Subject: Hydraulic walking robot for our gait laboratory

Hello,

We study slow dynamic walking and need a two-legged robot, hydraulically driven, with ten powered axes, five in each leg. We need one this year. It carries only itself.

On a level floor it should take 400 mm steps, one about every 10 seconds. Each foot must be able to land on the centre line of the walkway, and the other foot must still get past it. Two of us lift it onto the walkway, so please keep it under 50 kg with its oil and hoses. Our overhead rail allows 1.3 m of height, hose loops included; the cables going up to the rail don't count.

The pump, amplifiers and computer stay beside the walkway. We supply 7 MPa and 15 L/min of grade 32 oil, filtered to 10 microns. The hoses have ISO 7241 A 1/4 inch couplers: a socket on the pressure hose, a nipple on the return. There are ten amplifier outputs of ±15 mA, a 15 V sensor supply, and 0 to 10 V inputs. The computer must know the angle of every axis and which corners of each sole touch the floor.

The stop button takes the pressure away. A slack safety line then catches the robot; it ends in two M10 threaded eyes, one for each side of the pelvis.

We run it daily and repair it ourselves. A valve or a cylinder has to come out with hand tools, without taking a leg off.

This is a premium, one-off research machine: dependable results matter more than price. It will be built by a precision machine shop, with no money for patterns, moulds or dies.

Regards,
The gait laboratory

# The design

**What a slow step asks of ten axes**

I size the joints for 43 kg, or 422 N, on one foot, times 1.5 for acceleration and stumbles. The leg is 340 mm of thigh, 350 mm of shank and 58 mm from ankle to floor, so the hip stands at 748 mm.

With the front hip 35° forward and its knee at 4°, the rear hip 3° back and its knee at 8°, the ankles are about 470 mm apart. The soles lie level when the pelvis leans 13° forward. Hips are 240 mm apart, so a foot reaches the centre line with 690 × sin 10° = 120 mm of inward lean.

**Cylinders or rotary actuators, and where the valves go**

| Choice | Taken | Rejected | Why |
|---|---|---|---|
| Drive | cylinder on a lever | vane actuator in the joint | 204 N m at 7 MPa needs a vane 58 mm long in a 70 mm bore round a 30 mm shaft; two such bodies can't share one centre |
| Hip and ankle | two axes that meet | stacked hinges | stacked 38 mm bearing housings add at least 38 mm a joint, and pitch would disturb the roll cylinder |
| Bearings | PTFE-lined spherical plain, 12 × 26 mm | ball bearing, 12 × 28 mm | both cylinders of a joint, stalled, put 3.4 kN on it; the ball bearing's static rating is about 2.4 kN, the plain one's 42 kN |
| Valves | on the pelvis | on the legs | two valves with subplates add 1.1 kg to a 3.7 kg shank |

Valves on the pelvis cost hoses: forty, with up to about 0.9 m of hose between valve and cylinder. Their stretch softens the servo loop.

**One bore for all ten cylinders**

A 25 mm bore with a 10 mm rod gives 7 × 491 = 3.4 kN push and 7 × 412 = 2.9 kN pull. I leave a third of the pressure to the valve: 2.29 and 1.92 kN.

| Axis | Range | Stroke used / built, mm | Need × 1.5, N m | Lever there, mm | Available, N m |
|---|---|---|---|---|---|
| Hip pitch | 45° forward, 25° back | 70 / 72 | 63 (weight 100 mm off the hip) | 48 | 93 |
| Hip roll | ±20° | 52 / 54 | 76 (120 mm) | 71 | 136 |
| Knee | 0 to 80° | 87 / 92 | 140 (one-leg squat, 222 mm) | 80 | 183, pushing |
| Ankle roll | ±20° | 52 / 54 | 50 (79 mm) | 71 | 136 |
| Ankle pitch | ±30° | 70 / 72 | 70 (toe, 110 mm) | 48 | 92 |

A 20 mm bore pulls 1.10 kN after the valve. The toe stance needs 70 / 0.048 = 1.46 kN, so it fails.

The knee's lever is only 32 mm when straight, but there the weight passes close to the joint. Its cylinder is the longest, 316 mm between pins. Even if the 10 mm rod ran that whole way it would buckle at π²EI/L² = 10 kN, three times the push.

The pistons' ends of stroke are the joint stops. Both ends of each cylinder have spherical bearings, because at hip and ankle the other axis swings it sideways. Bought rod ends are too long for these pivots, so the shop makes them round bought bearings.

**Hip and ankle as one joint**

A steel cross carries pitch in two lugs and roll in a fork. Cross, roll shaft, lugs and spacers are common to hip and ankle. Each roll cylinder has one ball on the pitch axis, 76 mm outboard, so pitch doesn't change its length.

**Legs as pairs of plates**

Thigh plates stand 50 mm apart and shank plates 70 mm, all 9 mm thick. The thigh fits inside the shank at the knee, and the pitch and knee cylinders work between the plates or just ahead of and behind them. Pins of 12 mm pass through both plates. With the supports at the plates' middles, 79 mm apart, and the load spread over the 10 mm ball, the shank's sees 3436 × (79 / 4 − 10 / 8) / 169 = 376 MPa, and the nut's 25 N m adds about 110 MPa of tension. Quenched and tempered 42CrMo4 yields at 750 MPa. Black laminate skins lie in 1 mm recesses.

**Feeling the floor**

The sole is 276 × 194 × 6 mm. On both toe contacts it sees 422 × 89 / 1164 = 32 MPa ahead of the lugs. Behind them it sees more, because the pitch cylinder then pulls on the heel with up to 422 × 110 / 48 = 967 N: 967 × 56 / 1164 = 47 MPa. Even the cylinder's full push gives 3436 × 56 / 1164 = 165 MPa, against 240 MPa at yield for 6061-T6. At each corner a button with 1 mm of travel works a switch. The pad round it is coned, so a tilted sole still lands on the button.

**Pieces and how one set is made**

With one robot and no dies, everything comes from stock. Shapes are kept to what mills, lathes and a sheet shop reach in few set-ups.

| Pieces | Material | Process |
|---|---|---|
| Hip beam, box, subplates, distributor | 6061-T6 | milled, drilled; lid and top plates cut from plate |
| Leg plates, forks, lugs, clevises, side blocks | 7075-T6 | milled; seats bored, dowel holes reamed in one set-up |
| Foot plates | 6061-T6 | cut, then drilled and reamed on the mill |
| Crosses, shafts, pins | 42CrMo4 | turned, ground, flats milled |
| Rod ends | 42CrMo4 | turned, milled, bored |
| Barrels | S355 tube | turned, bore ground, port pads milled, painted |
| Rods; pistons | chromed C45; phosphor bronze | turned, rods ground |
| Caps, glands | 7075-T6 | turned, flats milled |
| Spacers, pads, buttons | 11SMnPb30 | turned |
| Deck, clip hanger, packing under the pitch sensors' brackets | 5052-H32 | laser cut; hanger bent |
| Sensor brackets | 301 spring strip | laser cut, bent |
| Skins | phenolic laminate | routed |
| Shelf rails | 6063-T6 angle | sawn, drilled |
| Sensor and junction boards | FR4 | etched, soldered |

Bought: servo valves, bearings, seals, hose ends, couplers, potentiometers, switches, connectors, clips and fasteners.

**Oil and wires across moving joints**

A distributor under the deck feeds ten valves from a pressure gallery and collects from a return gallery. Its couplers are a nipple and a socket, so the laboratory's hoses can't be swapped.

Hoses rise in loops over the hips and hang free to the shanks. Each sensor cable that crosses a joint has a service loop there, and a clip ahead of its plug takes the pull. A potentiometer sits on every axis. A junction board in each shank gathers the ankle sensors and sole switches into one harness.

**Building and repairing it**

Cylinders and universal joints are built on the bench. The hips go under the beam, then the deck, box and valves go on. Thighs, lower legs and cylinders follow, then hoses and wires, and the lid last. The lid carries no valve and opens with four screws.

A valve lifts off its subplate with four M4 screws. A cylinder comes out with its two pivots. For the knee and ankle pitch cylinders, the roll cylinder that stands before the pin is freed first; at the ankle its upper block comes off too, because the pin's head has no clearance under it.

**Check against the brief**

- Ten powered axes: met, five a leg.
- 400 mm step: met in geometry, about 470 mm.
- One step in 10 s: met in speed; the knee piston travels about 90 mm in the step, 9 mm/s against 80 available. Balance while walking is to be tested.
- Foot on the centre line: met, 10° of 20°. With the swinging hip 10° out and its knee bent 52°, the soles are 120 + 555 × sin 10° − 194 = 22 mm apart.
- Under 50 kg: 43 kg by estimate (pelvis 17.5, legs 2 × 10.9, hoses and oil 3.5); to be weighed.
- Under 1.3 m: met, about 1.1 m over the hose loops.
- Supply: met for walking; ten pistons at the knee's 9 mm/s take 90 mm/s × 491 mm² = 2.7 L/min, which leaves 12.3 for the valves' leakage. All ten pistons at their full speeds would take 600 mm/s × 491 mm² = 17.7 L/min, more than the 15 supplied. That 10 micron filtering suits the valves is to be confirmed with their maker.
- Electrics: ten 15 mA coils match the amplifiers. The sensor boards must make the 0 to 10 V signals from 15 V; their circuit isn't in the model yet.
- Angles and sole corners: met, ten potentiometers and eight switches.
- Safety line: M10 bosses on both side walls, 211 N each at rest. The jerk of a catch isn't shown: I must ask the laboratory for the line's slack and stretch, and work it out before release; then to be pull-tested.
- Repair without taking a leg off: met.
- Daily running: life not shown; fatigue of pins and crosses and wear of the bearings still need their sums.
- Cost: not costed.

Weak spots still open: there are no lock valves, so the legs sink when pressure goes and the line must be on. The ankle roll cylinder's cap passes the outer lug by about 1 mm at full roll, to be checked on the first leg; if it touches, the cap's edge needs a larger chamfer. The long hoses may limit how stiffly the ankles hold. Their swelling must be calculated before release; if it's too much, the ankle valves move to the shanks.

design.py (build123d, millimetres) builds the pieces and their assembly, and ends with product, the parts list, where each made piece names the folder of its shop programs. Its other words: bodies: what moves as one, the first standing still; joins: how the copies of a body hold; joints: a tree, each at 0 in the pose drawn; stops: copies that meet at the end of a range; loops: pins that close a linkage; followers: pushed along until they touch; cables: drawn only; order: each copy with the way it comes from, and how far; show: about six seconds of the product at work; yearly: how many are made in a year; spec: the ratings, loads, sizes and flows of such a product; drives: what moves each axis; balances: it walks, flies, swims or balances. Part 1 of 3:

FILE: design.py
"""X is forward, y to the robot's left, z up."""

import math
from collections import defaultdict, namedtuple
from contextlib import contextmanager

from build123d import *


# Skeleton
HIP_Y = 120
THIGH_L = 340
SHANK_L = 350
ANKLE_X, ANKLE_Z = 10, 58  # from the middle of the sole
SIDES = {"left": 1, "right": -1}
AXES = ("hip pitch", "hip roll", "knee", "ankle roll", "ankle pitch")
POSE = {"left": (-22, -10, 11, 12, -2), "right": (9, 6, 12, -6, -20)}
# The pistons' strokes end the ranges just past: hip pitch -45 to 25, hip roll +-20, knee 0 to 80, ankle roll +-20, ankle pitch +-30; at full roll the pitch ranges end 4 degrees later

# Screws, dowels and fits
PITCH = {3: 0.5, 4: 0.7, 5: 0.8, 6: 1, 8: 1.25, 10: 1.5}  # ISO 261
CLEAR = {3: 3.4, 4: 4.5, 5: 5.5, 6: 6.6}  # ISO 273
CAP_HEAD = {3: (5.5, 2.5), 4: (7, 3), 5: (8.5, 4), 6: (10, 5)}  # ISO 4762: head, key
WASHERS = {6: (6.4, 12, 1.6), 10: (10.5, 20, 2)}  # ISO 7089
FINE = 1  # pitch of the fine threads, unless they have their own
LEAD = 0.5  # lead-in of seats, bores and shaft ends
DOWEL_D, DOWEL_L = 4, 12
DOWEL_HOLE = DOWEL_L / 2 + 1
DOWEL_SEAT = DOWEL_D - 0.02  # reamed undersize in the piece that keeps the dowel
DOWEL_SLIP = DOWEL_D + 0.03  # reamed oversize in its mate: the play takes up what the distance of a pair scatters on the mill
M3_DEEP, M4_DEEP, M5_DEEP = 7, 9.5, 11.5  # blind threads

# Spherical plain bearings to ISO 12240-1, PTFE-lined: they bear the rocking and the shocks that would dent a ball race
Bearing = namedtuple("Bearing", "bore d wide ring ball lip")  # wide, ring: the inner and the outer ring's width; lip: the bore of the shoulder behind the outer ring
JOINT_BEARING = Bearing(12, 26, 15, 9, 22, 23)  # GEH 12, C0 42 kN: with both cylinders of a joint stalled it takes 3.4 kN across and 2.4 kN along its axis
PIVOT_BEARING = Bearing(12, 22, 10, 7, 18, 20)  # GE 12, C0 28 kN: in the knee, 3.6 kN at most, and in the rod ends on the plates' pins
CLEVIS_BEARING = Bearing(8, 19, 11, 6, 16, 17.5)  # GEH 8, C0 21 kN: in the rod ends in clevises
BEARINGS = {"Bearing": JOINT_BEARING, "Pivot": PIVOT_BEARING, "Clevis": CLEVIS_BEARING}
BEARING_BORE, BALL_PLAY = JOINT_BEARING.bore, 0.03
SEAT_TIGHT = {"M7": 0.01, "R7": 0.03}  # M7 in the links, where two lips face each other; R7 in a rod end, which has only the fit to keep its ring against the lip

# Universal joint of hip and ankle: pitch axis y in two lugs on a base, roll axis x in the leg's fork
BASE_Z = 36  # from the base's face to the axes
LUG_Y, LUG_T, LUG_W, LUG_R = 37, 12, 42, 19
LUG_SCREW, LUG_DOWEL = 15, 6
FORK_X, FORK_SLOT, FORK_R = 26, 12, 19
FORK_ROOF, FORK_BRIDGE, FORK_TOP, FORK_WING = 24, 38, 59, 8
HIP_ROOT, ANKLE_ROOT = 7, 10  # the radius between wing and bridge: it leaves necks of 14 and 8.4 mm
ANKLE_BEVEL = (9.5, 6.5)  # along and into the wings' rear inner corners, which the pitch cylinder passes with both pistons at their stops
BEVEL_Z, BEVEL_R = 49, 6  # below this the bevels run out, clear of the necks
PITCH_BEARING_Y, ROLL_BEARING_X = LUG_Y + JOINT_BEARING.ring / 2, FORK_X - JOINT_BEARING.wide / 2
FORK_SEAT = (JOINT_BEARING.wide + JOINT_BEARING.ring) / 2
FORK_SCREWS = [(-18, 46), (0, 46), (18, 46)]
FORK_DOWELS = [(-9, 53), (9, 53)]
FORK_POT_SCREWS = (4, 18)
CROSS_D, CROSS_HUB, CROSS_FLAT, CROSS_ARM = 32, 13, 9, 16
CROSS_SHOULDER, CROSS_END, CROSS_TAIL = PITCH_BEARING_Y - JOINT_BEARING.wide / 2, 48, 68  # the tail turns the potentiometer
SHAFT_HEAD, SHAFT_THREAD, ROLL_THREAD_L, KNEE_THREAD_L = 16, 10, 14, 17
ROLL_HEAD_L, KNEE_HEAD_L = 7, 15
HEAD_FLATS, HEAD_FLAT_L = 13, 5  # a spanner holds the head while its nut is tightened to 25 N m
KEY_SCREW, KEY_FLAT, KEY_FLAT_L = (4, 6), 5.5, 6  # a set screw clocks a shaft to its link, on a flat so far from the axis
KNEE_KEY_ANGLE = 30  # up from the shank's front
SOCKET_L, GRUB, GRUB_AT = 9, (3, 4), 3.5  # for a potentiometer's shaft, and the set screw on its flat
CROSS_SPACER = FORK_X - JOINT_BEARING.wide - CROSS_FLAT  # ground to suit the seats, so that the nut doesn't load the liners

# Leg plates: x forward, y up from the link's lower joint
PLATE_T, SKIN_T, SKIN_GAP = 9, 1, 0.2
THIGH_GAP, SHANK_GAP = 50, 70
KNEE_BEARING_Y = (SHANK_GAP - PIVOT_BEARING.wide) / 2  # the shank's plates bear on the inner rings
KNEE_SEAT = THIGH_GAP / 2 + PLATE_T - KNEE_BEARING_Y + PIVOT_BEARING.ring / 2
KNEE_SPACER = SHANK_GAP - 2 * PIVOT_BEARING.wide  # ground to suit the seats
PLATE_END = 37  # from the axes of hip or ankle
BOSS_R, RING_D, RING_PAD = 17, 30, 20
PIVOT_D, PIVOT_PLAY = PIVOT_BEARING.bore, 0.02  # ground pins through both plates: 375 MPa in the shank's at a cylinder's full push
HIP_PITCH_PIVOT = (33, 91)
KNEE_PIVOT = (-28, 243)
KNEE_LEVER = (-33, 277)
ANKLE_PITCH_PIVOT = (-2, 219)
THIGH_TOP = THIGH_L - PLATE_END
THIGH_HOLLOW = (125, 244, -100)  # the front edge falls back, so that the pitch cylinder can swing sideways as the hip rolls, right up to both pistons' stops
THIGH_OUTLINE = [(14, -23, 5), (*HIP_PITCH_PIVOT, 24), THIGH_HOLLOW, (FORK_X - 4, THIGH_TOP - 4, 4), (4 - FORK_X, THIGH_TOP - 4, 4), (-36, 276, -10), (*KNEE_PIVOT, 20), (-55, 190, -30), (-14, -20, 8)]
THIGH_RECESS = [(30, 30, 4), (43, 68, 4), (*HIP_PITCH_PIVOT, -BOSS_R), (45, 110, 4), (*THIGH_HOLLOW[:2], THIGH_HOLLOW[2] - 4), (17, 274, 4), (-19, 274, 4), (-19, 265, 4), (*KNEE_PIVOT, -BOSS_R), (-20, 219, 4), (-16, 30, 4)]
SHANK_OUTLINE = [(FORK_X - 4, PLATE_END + 4, 4), (*ANKLE_PITCH_PIVOT, 31), (0, SHANK_L, 18), (*KNEE_LEVER, 22), (-62, 235, -20), (4 - FORK_X, PLATE_END + 4, 4)]
SHANK_RECESS = [(20, 66, 4), (22, 219, 4), (14, 322, 4), (-27, 322, 4), (-37, 301, 4), (*KNEE_LEVER, -BOSS_R), (-36, 253, 4), (-21, 66, 4)]
JUNCTION_SCREWS = [(-7, 78), (11, 78)]
JUNCTION_AT, JUNCTION_SIZE, JUNCTION_SPACER = (6, 78), (36, 34), 5  # the board inside the inner plate, ahead of the pitch cylinder's swing
JUNCTION_HOLES = [(x - JUNCTION_AT[0], z - JUNCTION_AT[1]) for x, z in JUNCTION_SCREWS]
JUNCTION_PLUGS = {"harness": (-4, 0), "ankle roll": (5, 10), "ankle pitch": (5, -10)} | {f"contact {k}": (13, 7 * (2.5 - k)) for k in range(1, 5)}
PLUG_PITCH, PLUG_H = 2.54, 15  # Molex KK 254
LEAD_CLIP_AT, FOOT_CLIP_AT = 46, 54  # up the front edges of thigh and shank
THIGH_CLIPS = {"Lead clip": (0, 195), "Small harness clip": (0, 215)}  # on the inner plate, where the hip's service loops begin

# Clevises and side blocks
ROLL_LEVER, HIP_LEVER, HEEL_LEVER, HEEL_PIN_Z = 76, 60, 77, 22
CLEVIS_SCREW, CLEVIS_DOWEL, CLEVIS_THREAD, SIDE_PLAY = 15, 7, 6, 0.1
PIN_D, PIN_SEAT, PIN_HEAD_ROOM = CLEVIS_BEARING.bore, 4, 14  # ISO 7379; the shoulder goes so far into the far cheek
BALL_SPACER_D = 10.5  # slim, so that a rod end tilts 27 degrees; the ranges ask for 25
CLEVIS = dict(high=BASE_Z, wide=24, nose=10, floor=9, gap=20, near=10, far=14, pin=30)
HEEL_CLEVIS = CLEVIS | dict(high=HEEL_PIN_Z, floor=8)
HIP_CLEVIS = CLEVIS | dict(high=27, wide=34, floor=6)
HIP_BRACKET = dict(high=BASE_Z, wide=46, nose=12, floor=16, gap=24, near=12, far=14, pin=40)
THIGH_BLOCK_Z, SHANK_BLOCK_Z = 102, 239  # the pins, above knee and ankle; the shank's leaves room for the screwed-out rod end of its cylinder
BLOCK_W, BLOCK_NOSE, BLOCK_SLOT, BLOCK_L, BLOCK_THREAD_L = 24, 12, 14, 58, 17
BLOCK_BOLTS, BLOCK_DOWEL = (26, 48), 37  # from the pin
BLOCK_PIN_D, BLOCK_PIN_L, BLOCK_PIN_IN = 6, 16, 6  # ISO 8734, pressed so far into the plate
BLOCK_PIN_SEAT = BLOCK_PIN_D - 0.02
WEB_T = PLATE_T - 2 * SKIN_T  # blocks and washers stand on this metal, through windows in the skins
WINDOW_GAP, WINDOW_R, WASHER_WAY = 1, 3, 13
THIGH_REACH, SHANK_REACH = [ROLL_LEVER - gap / 2 - PLATE_T + SKIN_T for gap in (THIGH_GAP, SHANK_GAP)]

# Cylinder, along z from the ball at its cap
BORE, ROD_D, ROD_PLAY, PISTON_PLAY = 25, 10, 0.04, 0.08
STROKE, KNEE_STROKE, ROLL_STROKE = 72, 92, 54
STOP_NECK = STROKE - ROLL_STROKE  # on the hip roll's piston
OIL_BAR, VALVE_DROP = 70, 1 / 3
TUBE_D, COLLAR_D, COLLAR_L, COLLAR_TAPER = 35, 41, 25, 3
CAP_D, CAP_L, CAP_FLATS = 40, 14, 36
GLAND_D, GLAND_L, GLAND_FLATS, GLAND_FLAT_L = 43, 22, 38, 14
SPIGOT_D, SPIGOT_L, SPIGOT_NECK, NOSE_D, NOSE_L = 28, 8, 26.4, 18, 16  # M28 x 1
PILOT_D, PILOT_L, PILOT_PLAY = 26, 13.5, 0.02  # centres cap and gland in an H7 seat that is ground with the bore
REGISTER_L = 4  # the piston's H7 seat on the rod's ground diameter
RELIEF = 2  # width of a thread's relief
END_RING, END_RECESS = (29, 1.5), (32.4, 1.15)  # ISO 3601 O-ring and its seat
PISTON_L, PISTON_RING, PISTON_GROOVE = 14, (21, 2), (21.6, 2.6)
PIN_HOLE, PIN_HOLES_APART = (3, 4), 16  # for the pin spanner that tightens the piston to 6 N m: 4 kN, against 2.9 kN of pull
ROD_FLATS, ROD_FLAT_L = 8, 6  # a spanner holds the rod just under its nut, where the wiper never comes
GLAND_RECESS_D, GLAND_RECESS = 20, 10  # the rod's nut sinks into it at the end of the stroke
GLAND_BORE, WIPER_D, WIPER_H = 10.1, 16, 4
ROD_RING, ROD_GROOVE, SEAL_AT = (10, 2), (13.4, 4), 7  # ISO 3601 O-ring, its groove, and the groove from the recess's floor
BACK_UP_T = 1.4  # ISO 3601-4 ring on the O-ring's air side
BUSH_D, BUSH_L = 12, 15  # ISO 3547
PORT_D, PORT_AT, PORT_FACE, PORT_FLAT_W = 10, 15.5, 21.5, 18  # DIN 3852-1 M10 x 1, 8.5 deep in a flat pad on the collar
PORT_PAD_D = 47  # the collars as turned, round their pads
PORT_STUD_L, PORT_SEAL_T = 8, 1.5  # a fitting's stud, and the bonded seal on it
BORE_AT = PORT_AT + PORT_D / 2 + 1  # up to here the barrel is wider, so that the piston's seal passes the port unhurt
EYE_THREAD, EYE_W, EYE_NECK = 8, 9, 14  # the rod ends are made, since those sold are too long for these pivots; they are flat up to the neck
EYE, PLAIN_EYE = (CLEVIS_BEARING, 13), (PIVOT_BEARING, 15)  # the bearing and the head's radius: in a clevis, and on a pin through both plates
JAM_H, STUD_L, STUD_THREAD_AT = 4, 37, 16.5
FEMALE_L, FEMALE_D, FEMALE_FLATS, FEMALE_THREAD_L = 29, 15, 13, 11
ROD_PITCH, ROD_THREAD_L, ROD_NUT_H = 1.25, 16, 5  # ISO 6432 M10 x 1.25, which runs out on the rod without a neck
CAP_AT = 21
BARREL_AT = CAP_AT + CAP_L
DEAD_L = 2 * NOSE_L + PISTON_L  # barrel less stroke
EYE_OVER_ROD = RELIEF + ROD_NUT_H + FEMALE_L  # from the end of the ground rod to its ball
CYLINDERS = {  # barrel, rod and piston; how far the cap's rod end is screwed out; the piston's speed in mm/s
    "hip pitch": ("Barrel", "Piston rod", "Piston", 7, 60),
    "hip roll": ("Barrel", "Piston rod", "Necked piston", 6, 40),
    "knee": ("Knee barrel", "Knee piston rod", "Piston", 0, 80),
    "ankle roll": ("Short barrel", "Piston rod", "Piston", 7, 40),  # so far out that the cap clears the lug at full roll, however its flats lie
    "ankle pitch": ("Barrel", "Piston rod", "Piston", 0, 80)}
BARRELS, RODS = {"Barrel": STROKE, "Knee barrel": KNEE_STROKE, "Short barrel": ROLL_STROKE}, {"Piston rod": STROKE, "Knee piston rod": KNEE_STROKE}
PULL = OIL_BAR / 10 * math.pi / 4 * (BORE ** 2 - ROD_D ** 2)  # N, on the rod's side

# Potentiometers and their brackets
POT_D, POT_L, POT_BUSH, POT_BUSH_L, POT_SHAFT, POT_SHAFT_L, POT_OFF = 16, 13, 7, 4, 4, 12, 4.5
POT_FLAT, POT_LUG, POT_LUG_AT = 1.5, 1.6, 7  # the wiper is at mid-track when the spindle's flat looks away from the lug
POT_HOLE, POT_LUG_HOLE = POT_BUSH + 0.2, POT_LUG + 0.1
SHEET_T, BEND_R = 0.5, 2  # spring strip: it keeps the pot from turning, and follows the shaft's run-out
PACKING_W, PACKING_T = 10, 2  # under a pitch bracket's screws, so that its flange can spring
PITCH_POT_Y = CROSS_TAIL + POT_OFF
ROLL_POT_X = FORK_X + ROLL_HEAD_L + POT_OFF
KNEE_POT_Y = SHANK_GAP / 2 + PLATE_T + KNEE_HEAD_L + POT_OFF
PITCH_POT_FOOT = 16  # out from the pot's face
PITCH_POT_SCREWS = [(x, PITCH_POT_FOOT) for x in (-13, 13)]
KNEE_POT_SCREW = 6
BRACKET_TIP = 10  # past the pot's axis

# Foot
FOOT_L, FOOT_W, FOOT_T, FOOT_R = 276, 194, 6, 18
PAD_X, PAD_Y = FOOT_L / 2 - FOOT_R, FOOT_W / 2 - FOOT_R
PAD_D, PAD_H, PAD_PCD = 34, 11, 27
PAD_CONE, PAD_THREAD_L = 4, 5.5  # only the button meets the floor until the sole tilts 31 degrees
BUTTON_D, BUTTON_FLANGE, BUTTON_FLANGE_T, BUTTON_TRAVEL = 12, 16, 2.5, 1
BUTTON_CUP = (8, 4)  # for the switch's plunger
BUTTON_L = ANKLE_Z - BASE_Z - FOOT_T
SWITCH_SIZE, SWITCH_OFF, SWITCH_BUSH, SWITCH_BUSH_L, SWITCH_Z = (49, 17.5, 20), 12, 12, 16, 11  # screwed in until it trips at half the button's travel, and locked; the plate, not its bush, takes the weight
WIRE_CLIPS = {"toe": (80, 0, -1), "heel": (-58, -34, 1)}  # on the left foot from the ankle, and the way of the wires along x
WIRE_CLIP_SIZE, WIRE_CLIP_BORE = (13, 13, 1.5), 5

# Pelvis, from the middle of the hip axis
BEAM_X, BEAM_T, ARM_Y = (-50, 77), 22, 220
BEAM_CORNER = 0.5  # breaks its upright edges
DECK_X, DECK_Y, DECK_T = (-100, 280), 165, 4
DECK_Z = BASE_Z + BEAM_T + DECK_T
BOX_X, BOX_Y, WALL_T, WALL_H = (-98, 60), 152, 8, 82
TOP_Z = DECK_Z + WALL_H + WALL_T
FRONT_X, BACK_X, SIDE_Y = BOX_X[1] - WALL_T / 2, BOX_X[0] + WALL_T / 2, BOX_Y - WALL_T / 2
FRONT_SCREWS, BACK_SCREWS, SIDE_SCREWS = (-146, -25, 25, 146), (-146, -130, 130, 146), (-60, 32)
LID_Y, LID_GAP = 70, 0.2  # the middle of the top comes off for the boards' plugs, with the valves in place
LID_SCREWS, TOP_SCREWS = (-25, 25), (82, 117)  # along the front and back walls
TOP_EDGE_SCREWS = [*LID_SCREWS, *[s * y for y in TOP_SCREWS for s in (-1, 1)]]
LID_HOLES = [(x, y) for x in (FRONT_X, BACK_X) for y in LID_SCREWS]
TOP_HOLES = [(x, y) for x in (FRONT_X, BACK_X) for y in TOP_SCREWS] + [(x, SIDE_Y) for x in SIDE_SCREWS]
LID_SPARES, FRONT_SPARES = [(-34, 0), (-5, 0)], [(s * 69, 138) for s in (-1, 1)]  # small screws that close spare tapped holes
FRONT_HOLES, GUSSET_HOLES = [(s * 106, 89) for s in (-1, 1)], [(10, 39), (31, 65)]  # open spare holes
WALL_SCREWS = [(FRONT_X, y) for y in FRONT_SCREWS] + [(BACK_X, y) for y in BACK_SCREWS] + [(x, s * SIDE_Y) for x in SIDE_SCREWS for s in (-1, 1)]
BEAM_WEB = 8  # under the heads of the wall screws
BEAM_POCKET = (36, 40, 7, 16)  # length, width, corner, depth
BEAM_POCKETS = [(x, s * y) for x, y in ((-28, 120), (16, 120), (50, 66)) for s in (-1, 1)]
CABLE_HOLE, CABLE_HOLES, GROMMET = 35, [(0, 0), (102, 0)], (28, 42, 2.2)  # the grommet: bore, flange, its height
BEAM_HOLE, SCREW_WAY = GROMMET[1] + 2, 10  # round the grommet, and round the heads of the hips' screws
CLEAT_SIZE, CLEAT_SCREWS = (25, 83, 6), (121, 152)  # under the shelf's front corners
CLEAT_X, CLEAT_Y = DECK_X[1] - CLEAT_SIZE[0] / 2, DECK_Y - CLEAT_SIZE[1] / 2
RAIL_SIZE, RAIL_T, RAIL_X, RAIL_Y = 15, 3, (79, DECK_X[1] - CLEAT_SIZE[0]), 156
RAIL_SCREWS = (89, 167, 245)
GUSSET_Y, GUSSET_L, GUSSET_H, GUSSET_SCREWS, GUSSET_FOOT = 54, 44, 72, (26, 58), 30
SLING_AT, SLING_SIZE, SLING_BOSS, SLING_SCREW, SLING_THREAD = (31, 124), (40, 40, 12), (26, 8), 14, 10
SOCKET_X, SOCKET_PITCH, SOCKET_CUT = 224, 66, (16, 48)
SOCKET_YS = (-SOCKET_PITCH, 0, SOCKET_PITCH)
CONNECTORS = ("right sensors", "coils", "left sensors")
SOCKET_SCREWS = [(17, -25), (-17, 25)]
HOOD_SIZE, SOCKET_H, HOOD_CLAMP, HOOD_LIP_Z = (28, 62, 40), 22, (18, 44, 14), 17
BOARD_SIZE, BOARD_T, BOARD_SCREW, STANDOFF_H, STANDOFF_STUD = (80, 96), 1.6, (35, 43), 8, 6
BOARD_Z = DECK_Z + WALL_H / 2  # they stand under the lid, the left leg's on the front wall and the right leg's on the back wall
BOARD_HOLES = [(a * BOARD_SCREW[0], b * BOARD_SCREW[1]) for a in (-1, 1) for b in (-1, 1)]
BOARD_TAPS = [(y, BOARD_Z + x) for x, y in BOARD_HOLES]
HANGER_X, HANGER_SIZE, HANGER_T, HANGER_TAB = 216, (140, 20, 30), 2, (24, 49)  # an angle behind the solder cups, with a tab for the coil wires' clip
HANGER_BOLTS = [(SOCKET_X + SOCKET_SCREWS[1][0], y + SOCKET_SCREWS[1][1]) for y in SOCKET_YS[:2]]  # two of the receptacles' screws hold it
HANGER_CLIPS = [(-54, 24), (-6, 43), (54, 24)]  # a screw for each connector's clip: along y, and below the deck
DECK_TAPS = [hole for hole in [(SOCKET_X + x, y + v) for x, v in SOCKET_SCREWS for y in SOCKET_YS] if hole not in HANGER_BOLTS]
BEAM_CLIPS = {  # under the beam, round its hole, for the left leg: the clip, its screw
    "harness": ("Small harness clip", (-33, 19), -90), "knee": ("Lead clip", (-33, 41), -90), "hip roll": ("Lead clip", (-36, 58), 0), "umbilical": ("Small harness clip", (33, 19), -90)}
SIDE_CLIPS = [(-80, 78), (40, 78)]  # on each side wall, for the lead of the valve on the back
BOARD_PLUGS = {"umbilical": (0, 38), "ankle": (0, -38), "knee": (-28, -20), "hip pitch": (-28, 0), "hip roll": (-28, 20)}

# Valves, subplates and the distributor
VALVE_SIZE, VALVE_CAP, VALVE_H, VALVE_PLUG_Z, VALVE_PLUG_X = (52, 44, 12), (40, 36), 46, 36, 32
VALVE_SEAMS = (19, 26)
VALVE_SCREWS = [(a * 42.9 / 2, b * 34.1 / 2) for a in (-1, 1) for b in (-1, 1)]  # ISO 10372 size 02
VALVE_CIRCLE, OIL_D, VALVE_PIN, VALVE_PIN_HOLE = 15.9, 4.5, (9.9, 12.7), 3.5  # ISO 10372 size 02; its pin keeps P on P
SUBPLATE_SIZE, PORT_DEEP = (72, 52, 22), 8
SUBPLATE_SCREWS = [(a * 31, b * 17) for a in (-1, 1) for b in (-1, 1)]
PORT_WAYS = {"A": (1, 0), "B": (-1, 0), "P": (0, 1), "T": (0, -1)}
TOP_VALVE, SIDE_VALVE, SHELF_VALVE = (-15, 122), (-45, 116), (158, 62)
BACK_VALVE = (62, 112)
MAINS_SIZE, MAINS_X, GALLERY_X, GALLERY_Z = (34, 240, 76), -98, 18, (52, 12)
COUPLERS = ("Supply coupler", "Return coupler")
GALLERY_D = {1: 12, -1: 10}  # drilled from the coupler's end and from the plug's
OUTLETS = [22 * (k - 4.5) for k in range(10)]
MAINS_SCREWS = [(27, y) for y in (-80, 0, 80)]
INLET_D, INLET_PITCH, INLET_DEEP = 14, 1.5, 10  # DIN 3852-1 M14 x 1.5, with a flat face
ELBOW_Z, HOSE_AT, STRAIGHT_AT, FERRULE_GRIP = 13, 55, 48, 12
ELBOW_LEANS = {  # about the ports A, B, P and T of each subplate
    "right knee": (25, -25, -20, 20), "left knee": (-25, 0, 20, -10), "right ankle roll": (42, 30, -20, 20), "left ankle roll": (-30, 0, -10, 0),
    "right ankle pitch": (-25, 0, 0, 0), "left ankle pitch": (25, 0, 25, 0), "right hip pitch": (-30, 0, 0, 0), "left hip pitch": (30, 0, 0, 0),
    "right hip roll": (25, 10, -35, 0), "left hip roll": (-25, -10, 0, 35)}
HOSE_D, UMBILICAL_D, HARNESS_D, LEAD_D, WIRE_D = 9, 10, 5, 3, 1.5
HOSE_WAY = 5  # four hoses round the middle of the deck's front grommet
OVERHEAD, OVERHEAD_FALL = (-136, -63, 1132), (0.2, -0.1, -1)  # where the umbilicals come down from above
CLIP_ARM, CLIP_T, CLIP_W = 12, 1, 12
CLIPS = {"Harness clip": HARNESS_D, "Small harness clip": HARNESS_D, "Lead clip": LEAD_D, "Foot wire clip": 6, "Coil wire clip": 8}  # each closes on its cable or bundle

UP, DOWN = (Align.CENTER, Align.CENTER, Align.MIN), (Align.CENTER, Align.CENTER, Align.MAX)
X, Y, Z = Vector(1, 0, 0), Vector(0, 1, 0), Vector(0, 0, 1)


def at(point, out=Z, x=None):
    """A place whose z points along out."""
    return Plane(point, x_dir=x, z_dir=out).location


def bore(d, depth, lead=0.0):
    """A hole from each current place, down its z."""
    Cylinder(d / 2, depth, align=DOWN, mode=Mode.SUBTRACT)
    if lead:
        Cone(d / 2, d / 2 + lead, lead, align=DOWN, mode=Mode.SUBTRACT)


def tap(d, depth, pitch=None):
    """A blind thread, with its core hole running on."""
    pitch = pitch or PITCH[d]
    bore(d, depth)
    bore(round(d - pitch, 1), depth + 2.5 * pitch)


def bearing_seat(bearing, depth, through, fit="M7"):
    """The seat of an outer ring, and the lip that it is pressed to."""
    bore(bearing.d - SEAT_TIGHT[fit], depth, LEAD)
    bore(bearing.lip, through)


def half(points):
    """The half section (r, z) of a turned piece."""
    with BuildSketch(Plane.XZ) as section:
        with BuildLine():
            Polyline(*points, close=True)
        make_face()
    return section.sketch


def tangent(a, b):
    """The outward normal of the edge that runs anticlockwise from circle a to circle b, each (x, y, r)."""
    run = Vector(b[:2]) - Vector(a[:2])
    return run.normalized().rotate(Axis.Z, -math.degrees(math.acos((a[2] - b[2]) / run.length)))


def outline(circles, plane=Plane.XY, less=0.0):
    """A face whose edge runs anticlockwise round circles (x, y, r): r = 0 is a corner, a negative r a hollow."""
    ring = [(x, y, r - less) for x, y, r in circles]
    edges = [(Vector(a[:2]) + tangent(a, b) * a[2], Vector(b[:2]) + tangent(a, b) * b[2]) for a, b in zip(ring, ring[1:] + ring[:1])]
    with BuildSketch(plane) as face:
        with BuildLine():
            for (start, end), (following, _) in zip(edges, edges[1:] + edges[:1]):
                Line(start, end)
                if (following - end).length > 1e-6:
                    TangentArc(end, following, tangent=end - start)
        make_face()
    return face.sketch


def hexagon(across, start, end):
    """The section of a hexagon on z, with its length."""
    with BuildSketch(Plane.XY.offset(start)) as section:
        RegularPolygon(across / 2, 6, major_radius=False)
    return section.sketch, end - start


def mount_holes(y, x=0):
    """Screws and dowels of a clevis."""
    return [(x, y + s * CLEVIS_SCREW) for s in (-1, 1)], [(x + s * CLEVIS_DOWEL, y) for s in (-1, 1)]


def base_holes(side, lever):
    """Screws, dowels and pot screws of a universal joint's base, from its centre; the pitch clevis stands at x = lever."""
    lugs = [s * (LUG_Y + LUG_T / 2) for s in (-1, 1)]
    roll, pitch = mount_holes(side * ROLL_LEVER), mount_holes(0, lever)
    screws = [(a * LUG_SCREW, y) for y in lugs for a in (-1, 1)] + roll[0] + pitch[0]
    dowels = [(a * LUG_DOWEL, y) for y in lugs for a in (-1, 1)] + roll[1] + pitch[1]
    return screws, dowels, [(x, -side * (PITCH_POT_Y + y)) for x, y in PITCH_POT_SCREWS]


KNEE_EDGE = tangent(*THIGH_OUTLINE[:2])  # the thigh's front edge carries the knee's pot bracket
KNEE_EDGE_AT = KNEE_EDGE.dot(Vector(THIGH_OUTLINE[0][:2])) + THIGH_OUTLINE[0][2]
KNEE_EDGE_UP = Z.cross(KNEE_EDGE)
KNEE_EDGE_TAPS = [KNEE_EDGE * KNEE_EDGE_AT + KNEE_EDGE_UP * along for along in (-KNEE_POT_SCREW, KNEE_POT_SCREW, LEAD_CLIP_AT)]
SHANK_EDGE = tangent(*SHANK_OUTLINE[:2])  # the shank's front edge carries the clip for the foot's wires
SHANK_EDGE_TAP = SHANK_EDGE * (SHANK_EDGE.dot(Vector(SHANK_OUTLINE[0][:2])) + SHANK_OUTLINE[0][2]) + Z.cross(SHANK_EDGE) * FOOT_CLIP_AT
KNEE_KEY = X.rotate(Axis.Z, KNEE_KEY_ANGLE)
KNEE_KEY_AT = Y * SHANK_L + KNEE_KEY * SHANK_OUTLINE[2][2]
PAD_PLACES = [Pos(a * PAD_X, b * PAD_Y) * Rot(0, 0, 90 - 90 * a) for a in (1, -1) for b in (1, -1)]
PAD_SCREWS = PolarLocations(PAD_PCD / 2, 3).local_locations


# ---------------------------------------------------------------- pelvis


def make_hip_beam():
    arm, front, back = HIP_BRACKET["wide"] / 2, BEAM_X[1], BEAM_X[0]
    with BuildPart() as beam:
        with BuildSketch() as plan:
            with Locations(((front + back) / 2, 0)):
                Rectangle(front - back, 2 * DECK_Y)
            Rectangle(2 * arm, 2 * ARM_Y)
            fillet([v for v in plan.vertices() if abs(v.X) < arm + 1 and abs(v.Y) < ARM_Y - 1], 9)
            chamfer([v for v in plan.vertices() if not back + 1 < v.X < front - 1 or abs(v.Y) > ARM_Y - 1], BEAM_CORNER)
        extrude(amount=BEAM_T)
        with BuildSketch(Plane.XY.offset(BEAM_T)):  # lightening pockets
            with Locations(*BEAM_POCKETS):
                RectangleRounded(*BEAM_POCKET[:3])
        extrude(amount=-BEAM_POCKET[3], mode=Mode.SUBTRACT)
        for side in SIDES.values():
            screws, dowels, pots = base_holes(side, HIP_LEVER)
            with Locations(*[(x, side * HIP_Y + y, BEAM_T) for x, y in screws]):
                bore(CLEAR[5], BEAM_T)
                bore(SCREW_WAY, BEAM_T - FOOT_T)
            with Locations(*[at((x, side * HIP_Y + y, 0), -Z) for x, y in dowels]):
                bore(DOWEL_SEAT, DOWEL_HOLE)
            with Locations(*[at((x, side * HIP_Y + y, 0), -Z) for x, y in pots]):
                tap(4, M4_DEEP)
            with Locations(*[at((x, side * y, 0), -Z) for _, (x, y), _ in BEAM_CLIPS.values()]):
                tap(3, M3_DEEP)
        with Locations(*[at((x, y, 0), -Z) for x, y in WALL_SCREWS if x > back]):
            bore(CLEAR[4], BEAM_T)
            bore(8, BEAM_T - BEAM_WEB)
        with Locations(at((0, 0, 0), -Z)):
            bore(BEAM_HOLE, BEAM_T, 1)
    return beam.part


def make_deck():
    both = lambda points: [(x, s * y) for x, y in points for s in (-1, 1)]
    with BuildPart() as deck:
        with BuildSketch():
            with Locations((sum(DECK_X) / 2, 0)):
                RectangleRounded(DECK_X[1] - DECK_X[0], 2 * DECK_Y, 2)
            with Locations(*[(SOCKET_X, y) for y in SOCKET_YS]):
                RectangleRounded(*SOCKET_CUT, 2, mode=Mode.SUBTRACT)
            with Locations(*CABLE_HOLES):
                Circle(CABLE_HOLE / 2, mode=Mode.SUBTRACT)
            for x in (-LUG_SCREW, LUG_SCREW):  # a hip comes off with the deck in place
                with Locations(*both([(x, HIP_Y - LUG_Y - LUG_T / 2)])):
                    Circle(SCREW_WAY / 2, mode=Mode.SUBTRACT)
                with Locations(*both([(x, HIP_Y + LUG_Y + LUG_T / 2 + SCREW_WAY / 2)])):
                    SlotCenterToCenter(SCREW_WAY, SCREW_WAY, rotation=90, mode=Mode.SUBTRACT)
        extrude(amount=DECK_T)
        holes = {CLEAR[4]: WALL_SCREWS + both([(x, RAIL_Y) for x in RAIL_SCREWS] + [(CLEAT_X, y) for y in CLEAT_SCREWS] + [(BOX_X[1] + GUSSET_FOOT, GUSSET_Y)]),
                 CLEAR[5]: both([(SHELF_VALVE[0] + v, SHELF_VALVE[1] + u) for u, v in SUBPLATE_SCREWS]) + [(MAINS_X + x, y) for x, y in MAINS_SCREWS],
                 CLEAR[3]: HANGER_BOLTS, 3: DECK_TAPS}
        for d, points in holes.items():
            with Locations(*[(x, y, DECK_T) for x, y in points]):
                bore(d, DECK_T)
    return deck.part


def wall(start, end, lower, upper, holes):
    """A wall of the box lying flat: x along it, y up from the deck. It has screws in its lower and upper edges."""
    with BuildPart() as plate:
        with Locations(((start + end) / 2, WALL_H / 2)):
            Box(end - start, WALL_H, WALL_T)
        with Locations(*[at((x, 0, 0), -Y) for x in lower], *[at((x, WALL_H, 0), Y) for x in upper]):
            tap(4, M4_DEEP)
        for d, points in holes.items():
            with Locations(*[(x, z - DECK_Z, WALL_T / 2) for x, z in points]):
                bore(d, WALL_T)
    return plate.part


def make_front_wall():
    return wall(-BOX_Y, BOX_Y, FRONT_SCREWS, TOP_EDGE_SCREWS,
                {3: BOARD_TAPS + FRONT_SPARES, CLEAR[4]: [(s * GUSSET_Y, DECK_Z + z) for s in (-1, 1) for z in GUSSET_SCREWS], CLEAR[5]: FRONT_HOLES})


def make_back_wall():
    return wall(-BOX_Y, BOX_Y, BACK_SCREWS, TOP_EDGE_SCREWS, {3: BOARD_TAPS, 5: [(s * BACK_VALVE[0] + u, BACK_VALVE[1] + v) for s in (-1, 1) for u, v in SUBPLATE_SCREWS]})


def make_side_wall():
    return wall(BOX_X[0] + WALL_T, BOX_X[1] - WALL_T, SIDE_SCREWS, SIDE_SCREWS,
                {3: SIDE_CLIPS, 5: [(SIDE_VALVE[0] + u, SIDE_VALVE[1] + v) for u, v in SUBPLATE_SCREWS], CLEAR[4]: [(SLING_AT[0] + s * SLING_SCREW, SLING_AT[1] - SLING_SCREW) for s in (-1, 1)]})


def top(start, end, holes):
    """A part of the box's top, about z = 0."""
    with BuildPart() as plate:
        with Locations((sum(BOX_X) / 2, (start + end) / 2)):
            Box(BOX_X[1] - BOX_X[0], end - start, WALL_T)
        for d, points in holes.items():
            with Locations(*[(x, y, WALL_T / 2) for x, y in points]):
                bore(d, WALL_T)
    return plate.part


TOP_TAPS = [(TOP_VALVE[0] + u, TOP_VALVE[1] + v) for u, v in SUBPLATE_SCREWS]


def make_top_plate():
    return top(LID_Y + LID_GAP, BOX_Y, {CLEAR[4]: TOP_HOLES, 5: TOP_TAPS})  # the left one; turned over, it is the right one


def make_lid():
    return top(-LID_Y, LID_Y, {CLEAR[4]: LID_HOLES, 3: LID_SPARES})


def make_gusset():
    with BuildPart() as gusset:
        Box(GUSSET_L, GUSSET_H, WALL_T, align=(Align.MIN, Align.MIN, Align.CENTER))
        chamfer(gusset.edges().filter_by(Axis.Z).group_by(Axis.X)[-1].sort_by(Axis.Y)[-1], 8)
        with Locations(*[at((0, y, 0), -X) for y in GUSSET_SCREWS], at((GUSSET_FOOT, 0, 0), -Y)):
            tap(4, M4_DEEP)
        with Locations(*[(x, y, WALL_T / 2) for x, y in GUSSET_HOLES]):
            bore(CLEAR[3], WALL_T)
    return gusset.part


def make_shelf_cleat():
    with BuildPart() as cleat:
        Box(*CLEAT_SIZE)
        with Locations(*[(0, y - CLEAT_Y, CLEAT_SIZE[2] / 2) for y in CLEAT_SCREWS]):
            bore(4, CLEAT_SIZE[2])
    return cleat.part


def make_shelf_rail():
    with BuildPart() as rail:
        with BuildSketch(Plane.YZ):
            Rectangle(RAIL_SIZE, RAIL_T, align=Align.MIN)
            Rectangle(RAIL_T, RAIL_SIZE, align=Align.MIN)
        extrude(amount=(RAIL_X[1] - RAIL_X[0]) / 2, both=True)
        with Locations(*[(x - sum(RAIL_X) / 2, DECK_Y - RAIL_Y, RAIL_T) for x in RAIL_SCREWS]):
            bore(CLEAR[4], RAIL_T)
    return rail.part


def make_clip_hanger():
    """Its heel lies along y; the flange runs back under z = 0, and the web hangs behind x = 0."""
    long, flange, web = HANGER_SIZE
    tab, deep = HANGER_TAB
    with BuildPart() as hanger:
        with BuildSketch(Plane.XZ) as side:
            Polygon((0, 0), (-flange, 0), (-flange, -HANGER_T), (-HANGER_T, -HANGER_T), (-HANGER_T, -deep), (0, -deep), align=None)
            for corner, radius in (((0, 0), BEND_R + HANGER_T), ((-HANGER_T, -HANGER_T), BEND_R)):
                fillet(side.vertices().sort_by_distance(corner)[0], radius)
        extrude(amount=long / 2, both=True)
        with BuildSketch(Plane.YZ):
            with Locations(*[(s * (long + tab) / 2, -web - deep / 2) for s in (-1, 1)]):
                RectangleRounded(long, deep, BEND_R)
        extrude(amount=-HANGER_T, mode=Mode.SUBTRACT)
        with Locations(*[(x - HANGER_X, y, 0) for x, y in HANGER_BOLTS], *[at((0, y, -below), X) for y, below in HANGER_CLIPS]):
            bore(CLEAR[3], HANGER_T)
    return hanger.part


def make_sling_boss():
    high = SLING_SIZE[2] + SLING_BOSS[1]
    with BuildPart() as boss:
        Box(*SLING_SIZE, align=UP)
        Cylinder(SLING_BOSS[0] / 2, high, align=UP)
        with Locations((0, 0, high)):
            bore(SLING_THREAD, high)  # for the safety line's eye
        with Locations(*[(s * SLING_SCREW, -SLING_SCREW, SLING_SIZE[2]) for s in (-1, 1)]):
            bore(4, SLING_SIZE[2])
    return boss.part


def make_subplate():
    long, wide, high = SUBPLATE_SIZE
    with BuildPart() as plate:
        Box(long, wide, high, align=UP)
        chamfer(plate.edges().filter_by(Axis.Z), 2)
        with Locations(*[(x, y, high) for x, y in SUBPLATE_SCREWS]):
            bore(CLEAR[5], high)
        with Locations(*[(x, y, high) for x, y in VALVE_SCREWS]):
            tap(4, M4_DEEP)
        with Locations((*VALVE_PIN, high)):
            bore(VALVE_PIN_HOLE, 4)
        for u, v in PORT_WAYS.values():  # each valve port has a side of its own
            with Locations((u * VALVE_CIRCLE / 2, v * VALVE_CIRCLE / 2, high)):
                bore(OIL_D, high / 2 + 3)
            with Locations(at((u * long / 2, v * wide / 2, high / 2), (u, v, 0))):
                tap(PORT_D, PORT_DEEP, FINE)
                bore(OIL_D, (long if u else wide) / 2 - VALVE_CIRCLE / 2)
    return plate.part


def make_distributor():
    deep, long, high = MAINS_SIZE
    with BuildPart() as block:  # pressure gallery above, return gallery below
        Box(deep, long, high, align=(Align.MIN, Align.CENTER, Align.MIN))
        for s, d in GALLERY_D.items():
            with Locations(*[at((GALLERY_X, s * long / 2, z), Y * s) for z in GALLERY_Z]):
                tap(INLET_D, INLET_DEEP + 2.5, INLET_PITCH)
                bore(d, long / 2)
        with Locations(*[at((GALLERY_X, 0, z), -Y) for z in GALLERY_Z]):
            Cone(GALLERY_D[1] / 2, 0, GALLERY_D[1] / 2 * math.tan(math.radians(20)), align=UP, mode=Mode.SUBTRACT)  # the larger drill's point
        with Locations(*[at((0, y, z), -X) for y in OUTLETS for z in GALLERY_Z]):
            tap(PORT_D, PORT_DEEP, FINE)
            bore(OIL_D, GALLERY_X)
        with Locations(*[(x, y, high) for x, y in MAINS_SCREWS]):
            tap(5, M5_DEEP + 2)
    return block.part


def circuit_board(size, holes):
    with BuildPart() as board:
        with BuildSketch():
            Rectangle(*size)
            with Locations(*holes):
                Circle(3.2 / 2, mode=Mode.SUBTRACT)
        extrude(amount=BOARD_T)
    return board.part


def make_sensor_board():
    return circuit_board(BOARD_SIZE, BOARD_HOLES)


def make_junction_board():
    return circuit_board(JUNCTION_SIZE, JUNCTION_HOLES)


# ---------------------------------------------------------------- hip and ankle


def make_lug():
    with BuildPart() as lug:
        extrude(outline([(LUG_W / 2, -BASE_Z, 0), (0, 0, LUG_R), (-LUG_W / 2, -BASE_Z, 0)]), LUG_T)
        with Locations((0, 0, LUG_T)):
            bearing_seat(JOINT_BEARING, JOINT_BEARING.ring, LUG_T)
        with Locations(*[at((s * LUG_SCREW, -BASE_Z, LUG_T / 2), -Y) for s in (-1, 1)]):
            tap(5, M5_DEEP)
        with Locations(*[at((s * LUG_DOWEL, -BASE_Z, LUG_T / 2), -Y) for s in (-1, 1)]):
            bore(DOWEL_SLIP, DOWEL_HOLE)
    return lug.part


def fork(gap, root):
    wing, inner = gap / 2, gap / 2 - FORK_WING
    right = [(FORK_R + 7, FORK_ROOF - 3, -7), (wing, FORK_ROOF + wing - FORK_R, 0), (wing, FORK_TOP, 0), (inner, FORK_TOP, 0), (inner - root, FORK_BRIDGE + root, -root)]
    with BuildPart() as block:
        extrude(outline([(0, 0, FORK_R), *right, *[(-y, z, r) for y, z, r in right[::-1]]], Plane.YZ), FORK_X, both=True)
        with Locations((0, 0, FORK_ROOF)):
            Box(2 * FORK_SLOT, gap + 2, FORK_ROOF + FORK_R + 1, align=DOWN, mode=Mode.SUBTRACT)
        for s in (-1, 1):
            with Locations(at((s * FORK_X, 0, 0), X * s)):
                bearing_seat(JOINT_BEARING, FORK_SEAT, FORK_X)
            with Locations(*[at((x, s * wing, z), Y * s) for x, z in FORK_SCREWS]):
                bore(5, FORK_WING + root)
            with Locations(*[at((x, s * wing, z), Y * s) for x, z in FORK_DOWELS]):
                bore(DOWEL_SEAT, FORK_WING)
        with Locations(*[(x, 0, FORK_BRIDGE) for x in FORK_POT_SCREWS]):
            tap(3, M3_DEEP)
    return block.part


def make_hip_fork():
    return fork(THIGH_GAP, HIP_ROOT)


def make_ankle_fork():
    along, into = ANKLE_BEVEL
    with BuildPart() as block:
        add(fork(SHANK_GAP, ANKLE_ROOT))
        for s in (-1, 1):
            with BuildSketch(Plane((along - FORK_X, s * (SHANK_GAP / 2 - FORK_WING), BEVEL_Z), x_dir=Z, z_dir=(-along, s * into, 0))):
                with Locations((FORK_TOP / 2, -s * BEVEL_R)):
                    SlotCenterToCenter(FORK_TOP, 2 * BEVEL_R)
            extrude(amount=2 * along, both=True, mode=Mode.SUBTRACT)
    return block.part


def pot_socket(end, d):
    """The hole for a potentiometer's shaft in a shaft's end of diameter d, and its set screw."""
    with Locations((0, 0, end)):
        bore(POT_SHAFT, SOCKET_L)
    with Locations(at((0, d / 2, end - GRUB_AT), Y)):
        bore(3, d / 2)


def turned_cross():
    journal, arm, hub = BEARING_BORE / 2, CROSS_ARM / 2, CROSS_D / 2
    side = lambda s, end: [(hub, s * (CROSS_HUB - 1)), (hub - 1, s * CROSS_HUB), (arm + 1, s * CROSS_HUB), (arm, s * (CROSS_HUB + 1)), (arm, s * CROSS_SHOULDER),
                           (journal, s * CROSS_SHOULDER), (journal, s * (end - LEAD)), (journal - LEAD, s * end), (0, s * end)]
    with BuildPart() as cross:
        revolve(half(side(-1, CROSS_END)[::-1] + side(1, CROSS_TAIL)), Axis.Z)
    return cross.part


def make_cross():
    with BuildPart() as cross:
        add(turned_cross())
        Box(2 * CROSS_FLAT, 2 * CROSS_D, 2 * CROSS_TAIL + 2, mode=Mode.INTERSECT)
        with Locations(at((CROSS_FLAT, 0, 0), X)):
            bore(BEARING_BORE, 2 * CROSS_FLAT, LEAD)
        with Locations(at((0, -CROSS_D / 2, 0), -Y)):
            bore(KEY_SCREW[0], CROSS_D / 2)
        pot_socket(CROSS_TAIL, BEARING_BORE)
    return cross.part


def spanner_flats(across, top, long):
    with Locations(*[(0, s * (across / 2 + 5), top) for s in (-1, 1)]):
        Box(across, 10, long, align=DOWN, mode=Mode.SUBTRACT)


def shaft(d, grip, head, threaded):
    """A shaft that clamps a stack of length grip between its head, above z = 0, and a nut."""
    r, thread, top, shoulder = d / 2, SHAFT_THREAD / 2, SHAFT_HEAD / 2, RELIEF - grip
    neck, tip = thread - 0.8, shoulder - threaded
    with BuildPart() as pin:
        revolve(half([(0, tip), (neck, tip), (thread, tip + 0.8), (thread, shoulder - RELIEF), (neck, shoulder - RELIEF), (neck, shoulder), (r - LEAD, shoulder), (r, shoulder + LEAD),
                      (r, 0), (top, 0), (top, head - LEAD), (top - LEAD, head), (0, head)]), Axis.Z)
        spanner_flats(HEAD_FLATS, head, HEAD_FLAT_L)
    return pin.part


def joint_shaft(d, grip, head, threaded, key):
    """It turns a potentiometer. key: the side along y, and the height, of the flat that clocks it."""
    with BuildPart() as pin:
        add(shaft(d, grip, head, threaded))
        pot_socket(head, HEAD_FLATS)
        with Locations(at((0, key[0] * KEY_FLAT, key[1]), Y * key[0], X)):
            Box(d, KEY_FLAT_L, d, align=UP, mode=Mode.SUBTRACT)
    return pin.part


ROLL_SHAFT = dict(d=BEARING_BORE, grip=2 * FORK_X, head=ROLL_HEAD_L, threaded=ROLL_THREAD_L, key=(1, -FORK_X))
KNEE_SHAFT = dict(d=BEARING_BORE, grip=SHANK_GAP + 2 * PLATE_T, head=KNEE_HEAD_L, threaded=KNEE_THREAD_L, key=(-1, -PLATE_T / 2))
THIGH_PIN, SHANK_PIN = [dict(d=PIVOT_D - PIVOT_PLAY, grip=gap + 2 * PLATE_T, head=ROLL_HEAD_L, threaded=KNEE_THREAD_L) for gap in (THIGH_GAP, SHANK_GAP)]


def make_roll_shaft():
    return joint_shaft(**ROLL_SHAFT)


def make_knee_shaft():
    return joint_shaft(**KNEE_SHAFT)


def make_thigh_pin():
    return shaft(**THIGH_PIN)


def make_shank_pin():
    return shaft(**SHANK_PIN)


def sleeve(inner, outer, long):
    with BuildPart() as ring:
        Cylinder(outer / 2, long, align=UP)
        Cylinder(inner / 2, long, align=UP, mode=Mode.SUBTRACT)
    return ring.part


def make_cross_spacer():
    return sleeve(BEARING_BORE + 0.1, SHAFT_HEAD, CROSS_SPACER)


def make_knee_spacer():
    return sleeve(BEARING_BORE + 0.1, SHAFT_HEAD, KNEE_SPACER)


def make_thigh_spacer():
    return sleeve(PIVOT_D + 0.1, SHAFT_HEAD, (THIGH_GAP - PIVOT_BEARING.wide) / 2)

def make_shank_spacer():
    return sleeve(PIVOT_D + 0.1, SHAFT_HEAD, (SHANK_GAP - PIVOT_BEARING.wide) / 2)


def make_hip_spacer():
    return sleeve(PIN_D + 0.1, BALL_SPACER_D, (HIP_BRACKET["gap"] - CLEVIS_BEARING.wide) / 2)


def make_clevis_spacer():
    return sleeve(PIN_D + 0.1, BALL_SPACER_D, (CLEVIS["gap"] - CLEVIS_BEARING.wide) / 2)


def pin_hole(gap, near, pin, thread):
    """For a shoulder screw, from the near cheek's face: the shoulder bears in both cheeks, and the thread only holds it in."""
    seat = near + gap + SIDE_PLAY / 2 + PIN_SEAT
    sunk = near + gap + PIN_SEAT - pin
    if sunk:
        bore(PIN_HEAD_ROOM, sunk)
    bore(PIN_D, seat, 0 if sunk else LEAD)
    bore(CLEVIS_THREAD, near + gap + thread)


def clevis(high, wide, nose, floor, gap, near, far, pin):
    """A fork on z = 0 for a rod end; its shoulder screw comes from +y."""
    screws, dowels = mount_holes(0)
    with BuildPart() as block:
        side = outline([(wide / 2, 0, 0), (0, high, nose), (-wide / 2, 0, 0)], Plane.XZ.offset(-gap / 2 - near))
        extrude(side, near + gap + far, dir=-Y)
        with Locations((0, 0, floor)):
            Box(wide + 2, gap + SIDE_PLAY, high + nose, align=UP, mode=Mode.SUBTRACT)
        with Locations(at((0, gap / 2 + near, high), Y)):
            pin_hole(gap, near, pin, far)
        with Locations(*[at((x, y, 0), -Z) for x, y in screws]):
            tap(5, M5_DEEP)
        with Locations(*[at((x, y, 0), -Z) for x, y in dowels]):
            bore(DOWEL_SLIP, floor if floor < 2 * DOWEL_HOLE else DOWEL_HOLE)
    return block.part


def make_clevis():
    return clevis(**CLEVIS)


def make_heel_clevis():
    return clevis(**HEEL_CLEVIS)


def make_hip_clevis():
    return clevis(**HIP_CLEVIS)


def make_hip_bracket():
    return clevis(**HIP_BRACKET)


def side_block(reach, far):
    """Stands a roll cylinder's rod end, at the origin, off a leg plate at y = -reach; far is the inner cheek."""
    gap, outer = CLEVIS["gap"], CLEVIS["gap"] / 2 + CLEVIS["near"]
    with BuildPart() as block:
        with Locations((0, outer, -BLOCK_SLOT)):
            Box(BLOCK_W, outer + reach, BLOCK_L - BLOCK_SLOT, align=(Align.CENTER, Align.MAX, Align.MAX))
            Box(BLOCK_W, outer + gap / 2 + far, BLOCK_SLOT + BLOCK_NOSE, align=(Align.CENTER, Align.MAX, Align.MIN))
            with Locations((0, -outer, 0)):
                Box(BLOCK_W, gap + SIDE_PLAY, BLOCK_SLOT + BLOCK_NOSE, align=UP, mode=Mode.SUBTRACT)
        with Locations(at((0, outer, 0), Y)):
            pin_hole(gap, CLEVIS["near"], CLEVIS["pin"], BLOCK_THREAD_L)
            bore(CLEVIS_THREAD - PITCH[CLEVIS_THREAD], outer + gap / 2 + BLOCK_THREAD_L + 3)
        with Locations(*[at((0, outer, -z), Y) for z in BLOCK_BOLTS]):
            bore(CLEAR[6], outer + reach)
        with Locations(at((0, -reach, -BLOCK_DOWEL), -Y)):
            bore(BLOCK_PIN_D, BLOCK_PIN_L - BLOCK_PIN_IN + 1)
    return block.part


def make_thigh_block():
    return side_block(THIGH_REACH, THIGH_REACH - CLEVIS["gap"] / 2)


def make_shank_block():
    return side_block(SHANK_REACH, CLEVIS["far"])


def bracket(wide, high, flange, inward, hole, holes):
    """An angle that holds a pot at the origin, on its face z = 0; its flange lies on y = -high, behind the pot or inward toward the joint."""
    way = 1 if inward else -1
    heel = 0 if inward else SHEET_T
    with BuildPart() as angle:
        with BuildSketch(Plane.YZ) as side:
            Polygon((BRACKET_TIP, heel), (-high, heel), (-high, way * flange), (SHEET_T - high, way * flange), (SHEET_T - high, heel + way * SHEET_T), (BRACKET_TIP, heel + way * SHEET_T), align=None)
            for corner, radius in (((-high, heel), BEND_R + SHEET_T), ((SHEET_T - high, heel + way * SHEET_T), BEND_R)):
                fillet(side.vertices().sort_by_distance(corner)[0], radius)
        extrude(amount=wide / 2, both=True)
        with Locations((0, 0, SHEET_T)):
            bore(POT_HOLE, SHEET_T)
        with Locations((0, -POT_LUG_AT, SHEET_T)):
            bore(POT_LUG_HOLE, SHEET_T)
        with Locations(*[at((x, SHEET_T - high, way * z), Y) for x, z in holes]):
            bore(hole, SHEET_T)
    return angle.part


KNEE_FLANGE = KNEE_POT_Y - (THIGH_GAP + PLATE_T) / 2
PITCH_BRACKET = dict(wide=38, high=BASE_Z - PACKING_T, flange=PITCH_POT_FOOT + PACKING_W / 2, inward=False, hole=CLEAR[4], holes=PITCH_POT_SCREWS)
ROLL_BRACKET = dict(wide=20, high=FORK_BRIDGE + SHEET_T, flange=ROLL_POT_X + 2, inward=True, hole=CLEAR[3], holes=[(0, ROLL_POT_X - x) for x in FORK_POT_SCREWS])
KNEE_BRACKET = dict(wide=22, high=KNEE_EDGE_AT + SHEET_T, flange=KNEE_FLANGE + PLATE_T / 2, inward=True, hole=CLEAR[3], holes=[(s * KNEE_POT_SCREW, KNEE_FLANGE) for s in (-1, 1)])


def make_pitch_pot_bracket():
    return bracket(**PITCH_BRACKET)


def make_pot_packing():
    with BuildPart() as strip:
        Box(PITCH_BRACKET["wide"], PACKING_W, PACKING_T, align=UP)
        with Locations(*[(x, 0, PACKING_T) for x, _ in PITCH_POT_SCREWS]):
            bore(CLEAR[4], PACKING_T)
    return strip.part


def make_roll_pot_bracket():
    return bracket(**ROLL_BRACKET)


def make_knee_pot_bracket():
    return bracket(**KNEE_BRACKET)


# ---------------------------------------------------------------- thigh, shank and foot

THIGH_BOLTS, SHANK_BOLTS = [(0, THIGH_BLOCK_Z - z) for z in BLOCK_BOLTS], [(0, SHANK_BLOCK_Z + z) for z in BLOCK_BOLTS]
THIGH_FOOT, SHANK_FOOT = (THIGH_BLOCK_Z - BLOCK_L, THIGH_BLOCK_Z + BLOCK_NOSE), (SHANK_BLOCK_Z + BLOCK_SLOT, SHANK_BLOCK_Z + BLOCK_L)  # where the blocks stand
THIGH_DOWEL, SHANK_DOWEL = (0, THIGH_BLOCK_Z - BLOCK_DOWEL), (0, SHANK_BLOCK_Z + BLOCK_DOWEL)


def recess(circles, islands, less=0.0):
    with BuildSketch() as face:
        add(outline(circles, less=less))
        for centre in islands:
            with Locations(centre):
                Circle(BOSS_R + less, mode=Mode.SUBTRACT)
    return face.sketch


def leg_plate(edge, field, pivots, holes):
    """A plate about z = 0, recessed on both faces for its skins, with a ringed boss at each pivot."""
    with BuildPart() as plate:
        extrude(outline(edge), PLATE_T / 2, both=True)
        for z in (-PLATE_T / 2, PLATE_T / 2 - SKIN_T):
            with BuildSketch(Plane.XY.offset(z)):
                add(field)
                with Locations(*pivots):
                    Circle(RING_D / 2)
                    Circle(RING_PAD / 2, mode=Mode.SUBTRACT)
            extrude(amount=SKIN_T, mode=Mode.SUBTRACT)
        for d, points in [*holes.items(), (PIVOT_D, pivots)]:
            with Locations(*[(x, y, PLATE_T / 2) for x, y in points]):
                bore(d, PLATE_T)
    return plate.part


def make_thigh_plate_a():
    holes = {CLEAR[6]: THIGH_BOLTS, CLEAR[5]: [(x, THIGH_L - z) for x, z in FORK_SCREWS], BLOCK_PIN_SEAT: [THIGH_DOWEL], DOWEL_SLIP: [(x, THIGH_L - z) for x, z in FORK_DOWELS],
             3: THIGH_CLIPS.values()}
    with BuildPart() as plate:
        add(leg_plate(THIGH_OUTLINE, recess(THIGH_RECESS, []), [HIP_PITCH_PIVOT, KNEE_PIVOT], holes))
        with Locations((0, 0, PLATE_T / 2)):
            bearing_seat(PIVOT_BEARING, KNEE_SEAT, PLATE_T)
        with Locations(*[at(point, KNEE_EDGE) for point in KNEE_EDGE_TAPS]):
            tap(3, M3_DEEP)
    return plate.part


def make_thigh_plate_b():
    with BuildPart() as plate:
        add(mirror(make_thigh_plate_a(), Plane.XY, mode=Mode.PRIVATE))
    return plate.part


def make_shank_plate():
    holes = {CLEAR[6]: SHANK_BOLTS, CLEAR[5]: FORK_SCREWS, CLEAR[3]: JUNCTION_SCREWS, BLOCK_PIN_SEAT: [SHANK_DOWEL], DOWEL_SLIP: FORK_DOWELS, BEARING_BORE: [(0, SHANK_L)]}
    with BuildPart() as plate:
        add(leg_plate(SHANK_OUTLINE, recess(SHANK_RECESS, [ANKLE_PITCH_PIVOT]), [KNEE_LEVER, ANKLE_PITCH_PIVOT], holes))
        with Locations(at(KNEE_KEY_AT, KNEE_KEY)):
            bore(KEY_SCREW[0], SHANK_OUTLINE[2][2])
        with Locations(at(SHANK_EDGE_TAP, SHANK_EDGE)):
            tap(3, M3_DEEP)
    return plate.part


def skin(link, holes, foot=None):
    """foot: the ends of a window for a side block."""
    field = recess(THIGH_RECESS, [], SKIN_GAP) if link == "thigh" else recess(SHANK_RECESS, [ANKLE_PITCH_PIVOT], SKIN_GAP)
    with BuildPart() as sheet:
        with BuildSketch():
            add(field)
            for d, points in holes.items():
                with Locations(*points):
                    Circle(d / 2, mode=Mode.SUBTRACT)
            if foot:
                with Locations((0, sum(foot) / 2)):
                    RectangleRounded(BLOCK_W + 2 * WINDOW_GAP, foot[1] - foot[0] + 2 * WINDOW_GAP, WINDOW_R, mode=Mode.SUBTRACT)
        extrude(amount=SKIN_T / 2, both=True)
    return sheet.part


def make_thigh_skin():
    return skin("thigh", {CLEAR[6]: THIGH_BOLTS[:1], CLEAR[3]: THIGH_CLIPS.values()})


def make_thigh_block_skin():
    return skin("thigh", {}, THIGH_FOOT)


def make_thigh_nut_skin():
    return skin("thigh", {WASHER_WAY: THIGH_BOLTS})


def make_shank_skin():
    return skin("shank", {CLEAR[6]: SHANK_BOLTS[:1], CLEAR[3]: JUNCTION_SCREWS})


def make_shank_block_skin():
    return skin("shank", {}, SHANK_FOOT)


def make_shank_nut_skin():
    return skin("shank", {WASHER_WAY: SHANK_BOLTS})


def make_foot_plate():
    screws, dowels, pots = base_holes(1, -HEEL_LEVER)
    with BuildPart() as plate:  # the left one; turned over, it is the right one
        with BuildSketch():
            RectangleRounded(FOOT_L, FOOT_W, FOOT_R)
        extrude(amount=FOOT_T / 2, both=True)
        for d, points in ((CLEAR[5], screws), (DOWEL_SEAT, dowels), (4, pots)):
            with Locations(*[(ANKLE_X + x, y, FOOT_T / 2) for x, y in points]):
                bore(d, FOOT_T)
        with Locations(*[Pos(0, 0, FOOT_T / 2) * place for place in PAD_PLACES]):
            bore(SWITCH_BUSH, FOOT_T)
            with Locations(*PAD_SCREWS):
                bore(CLEAR[3], FOOT_T)
    return plate.part
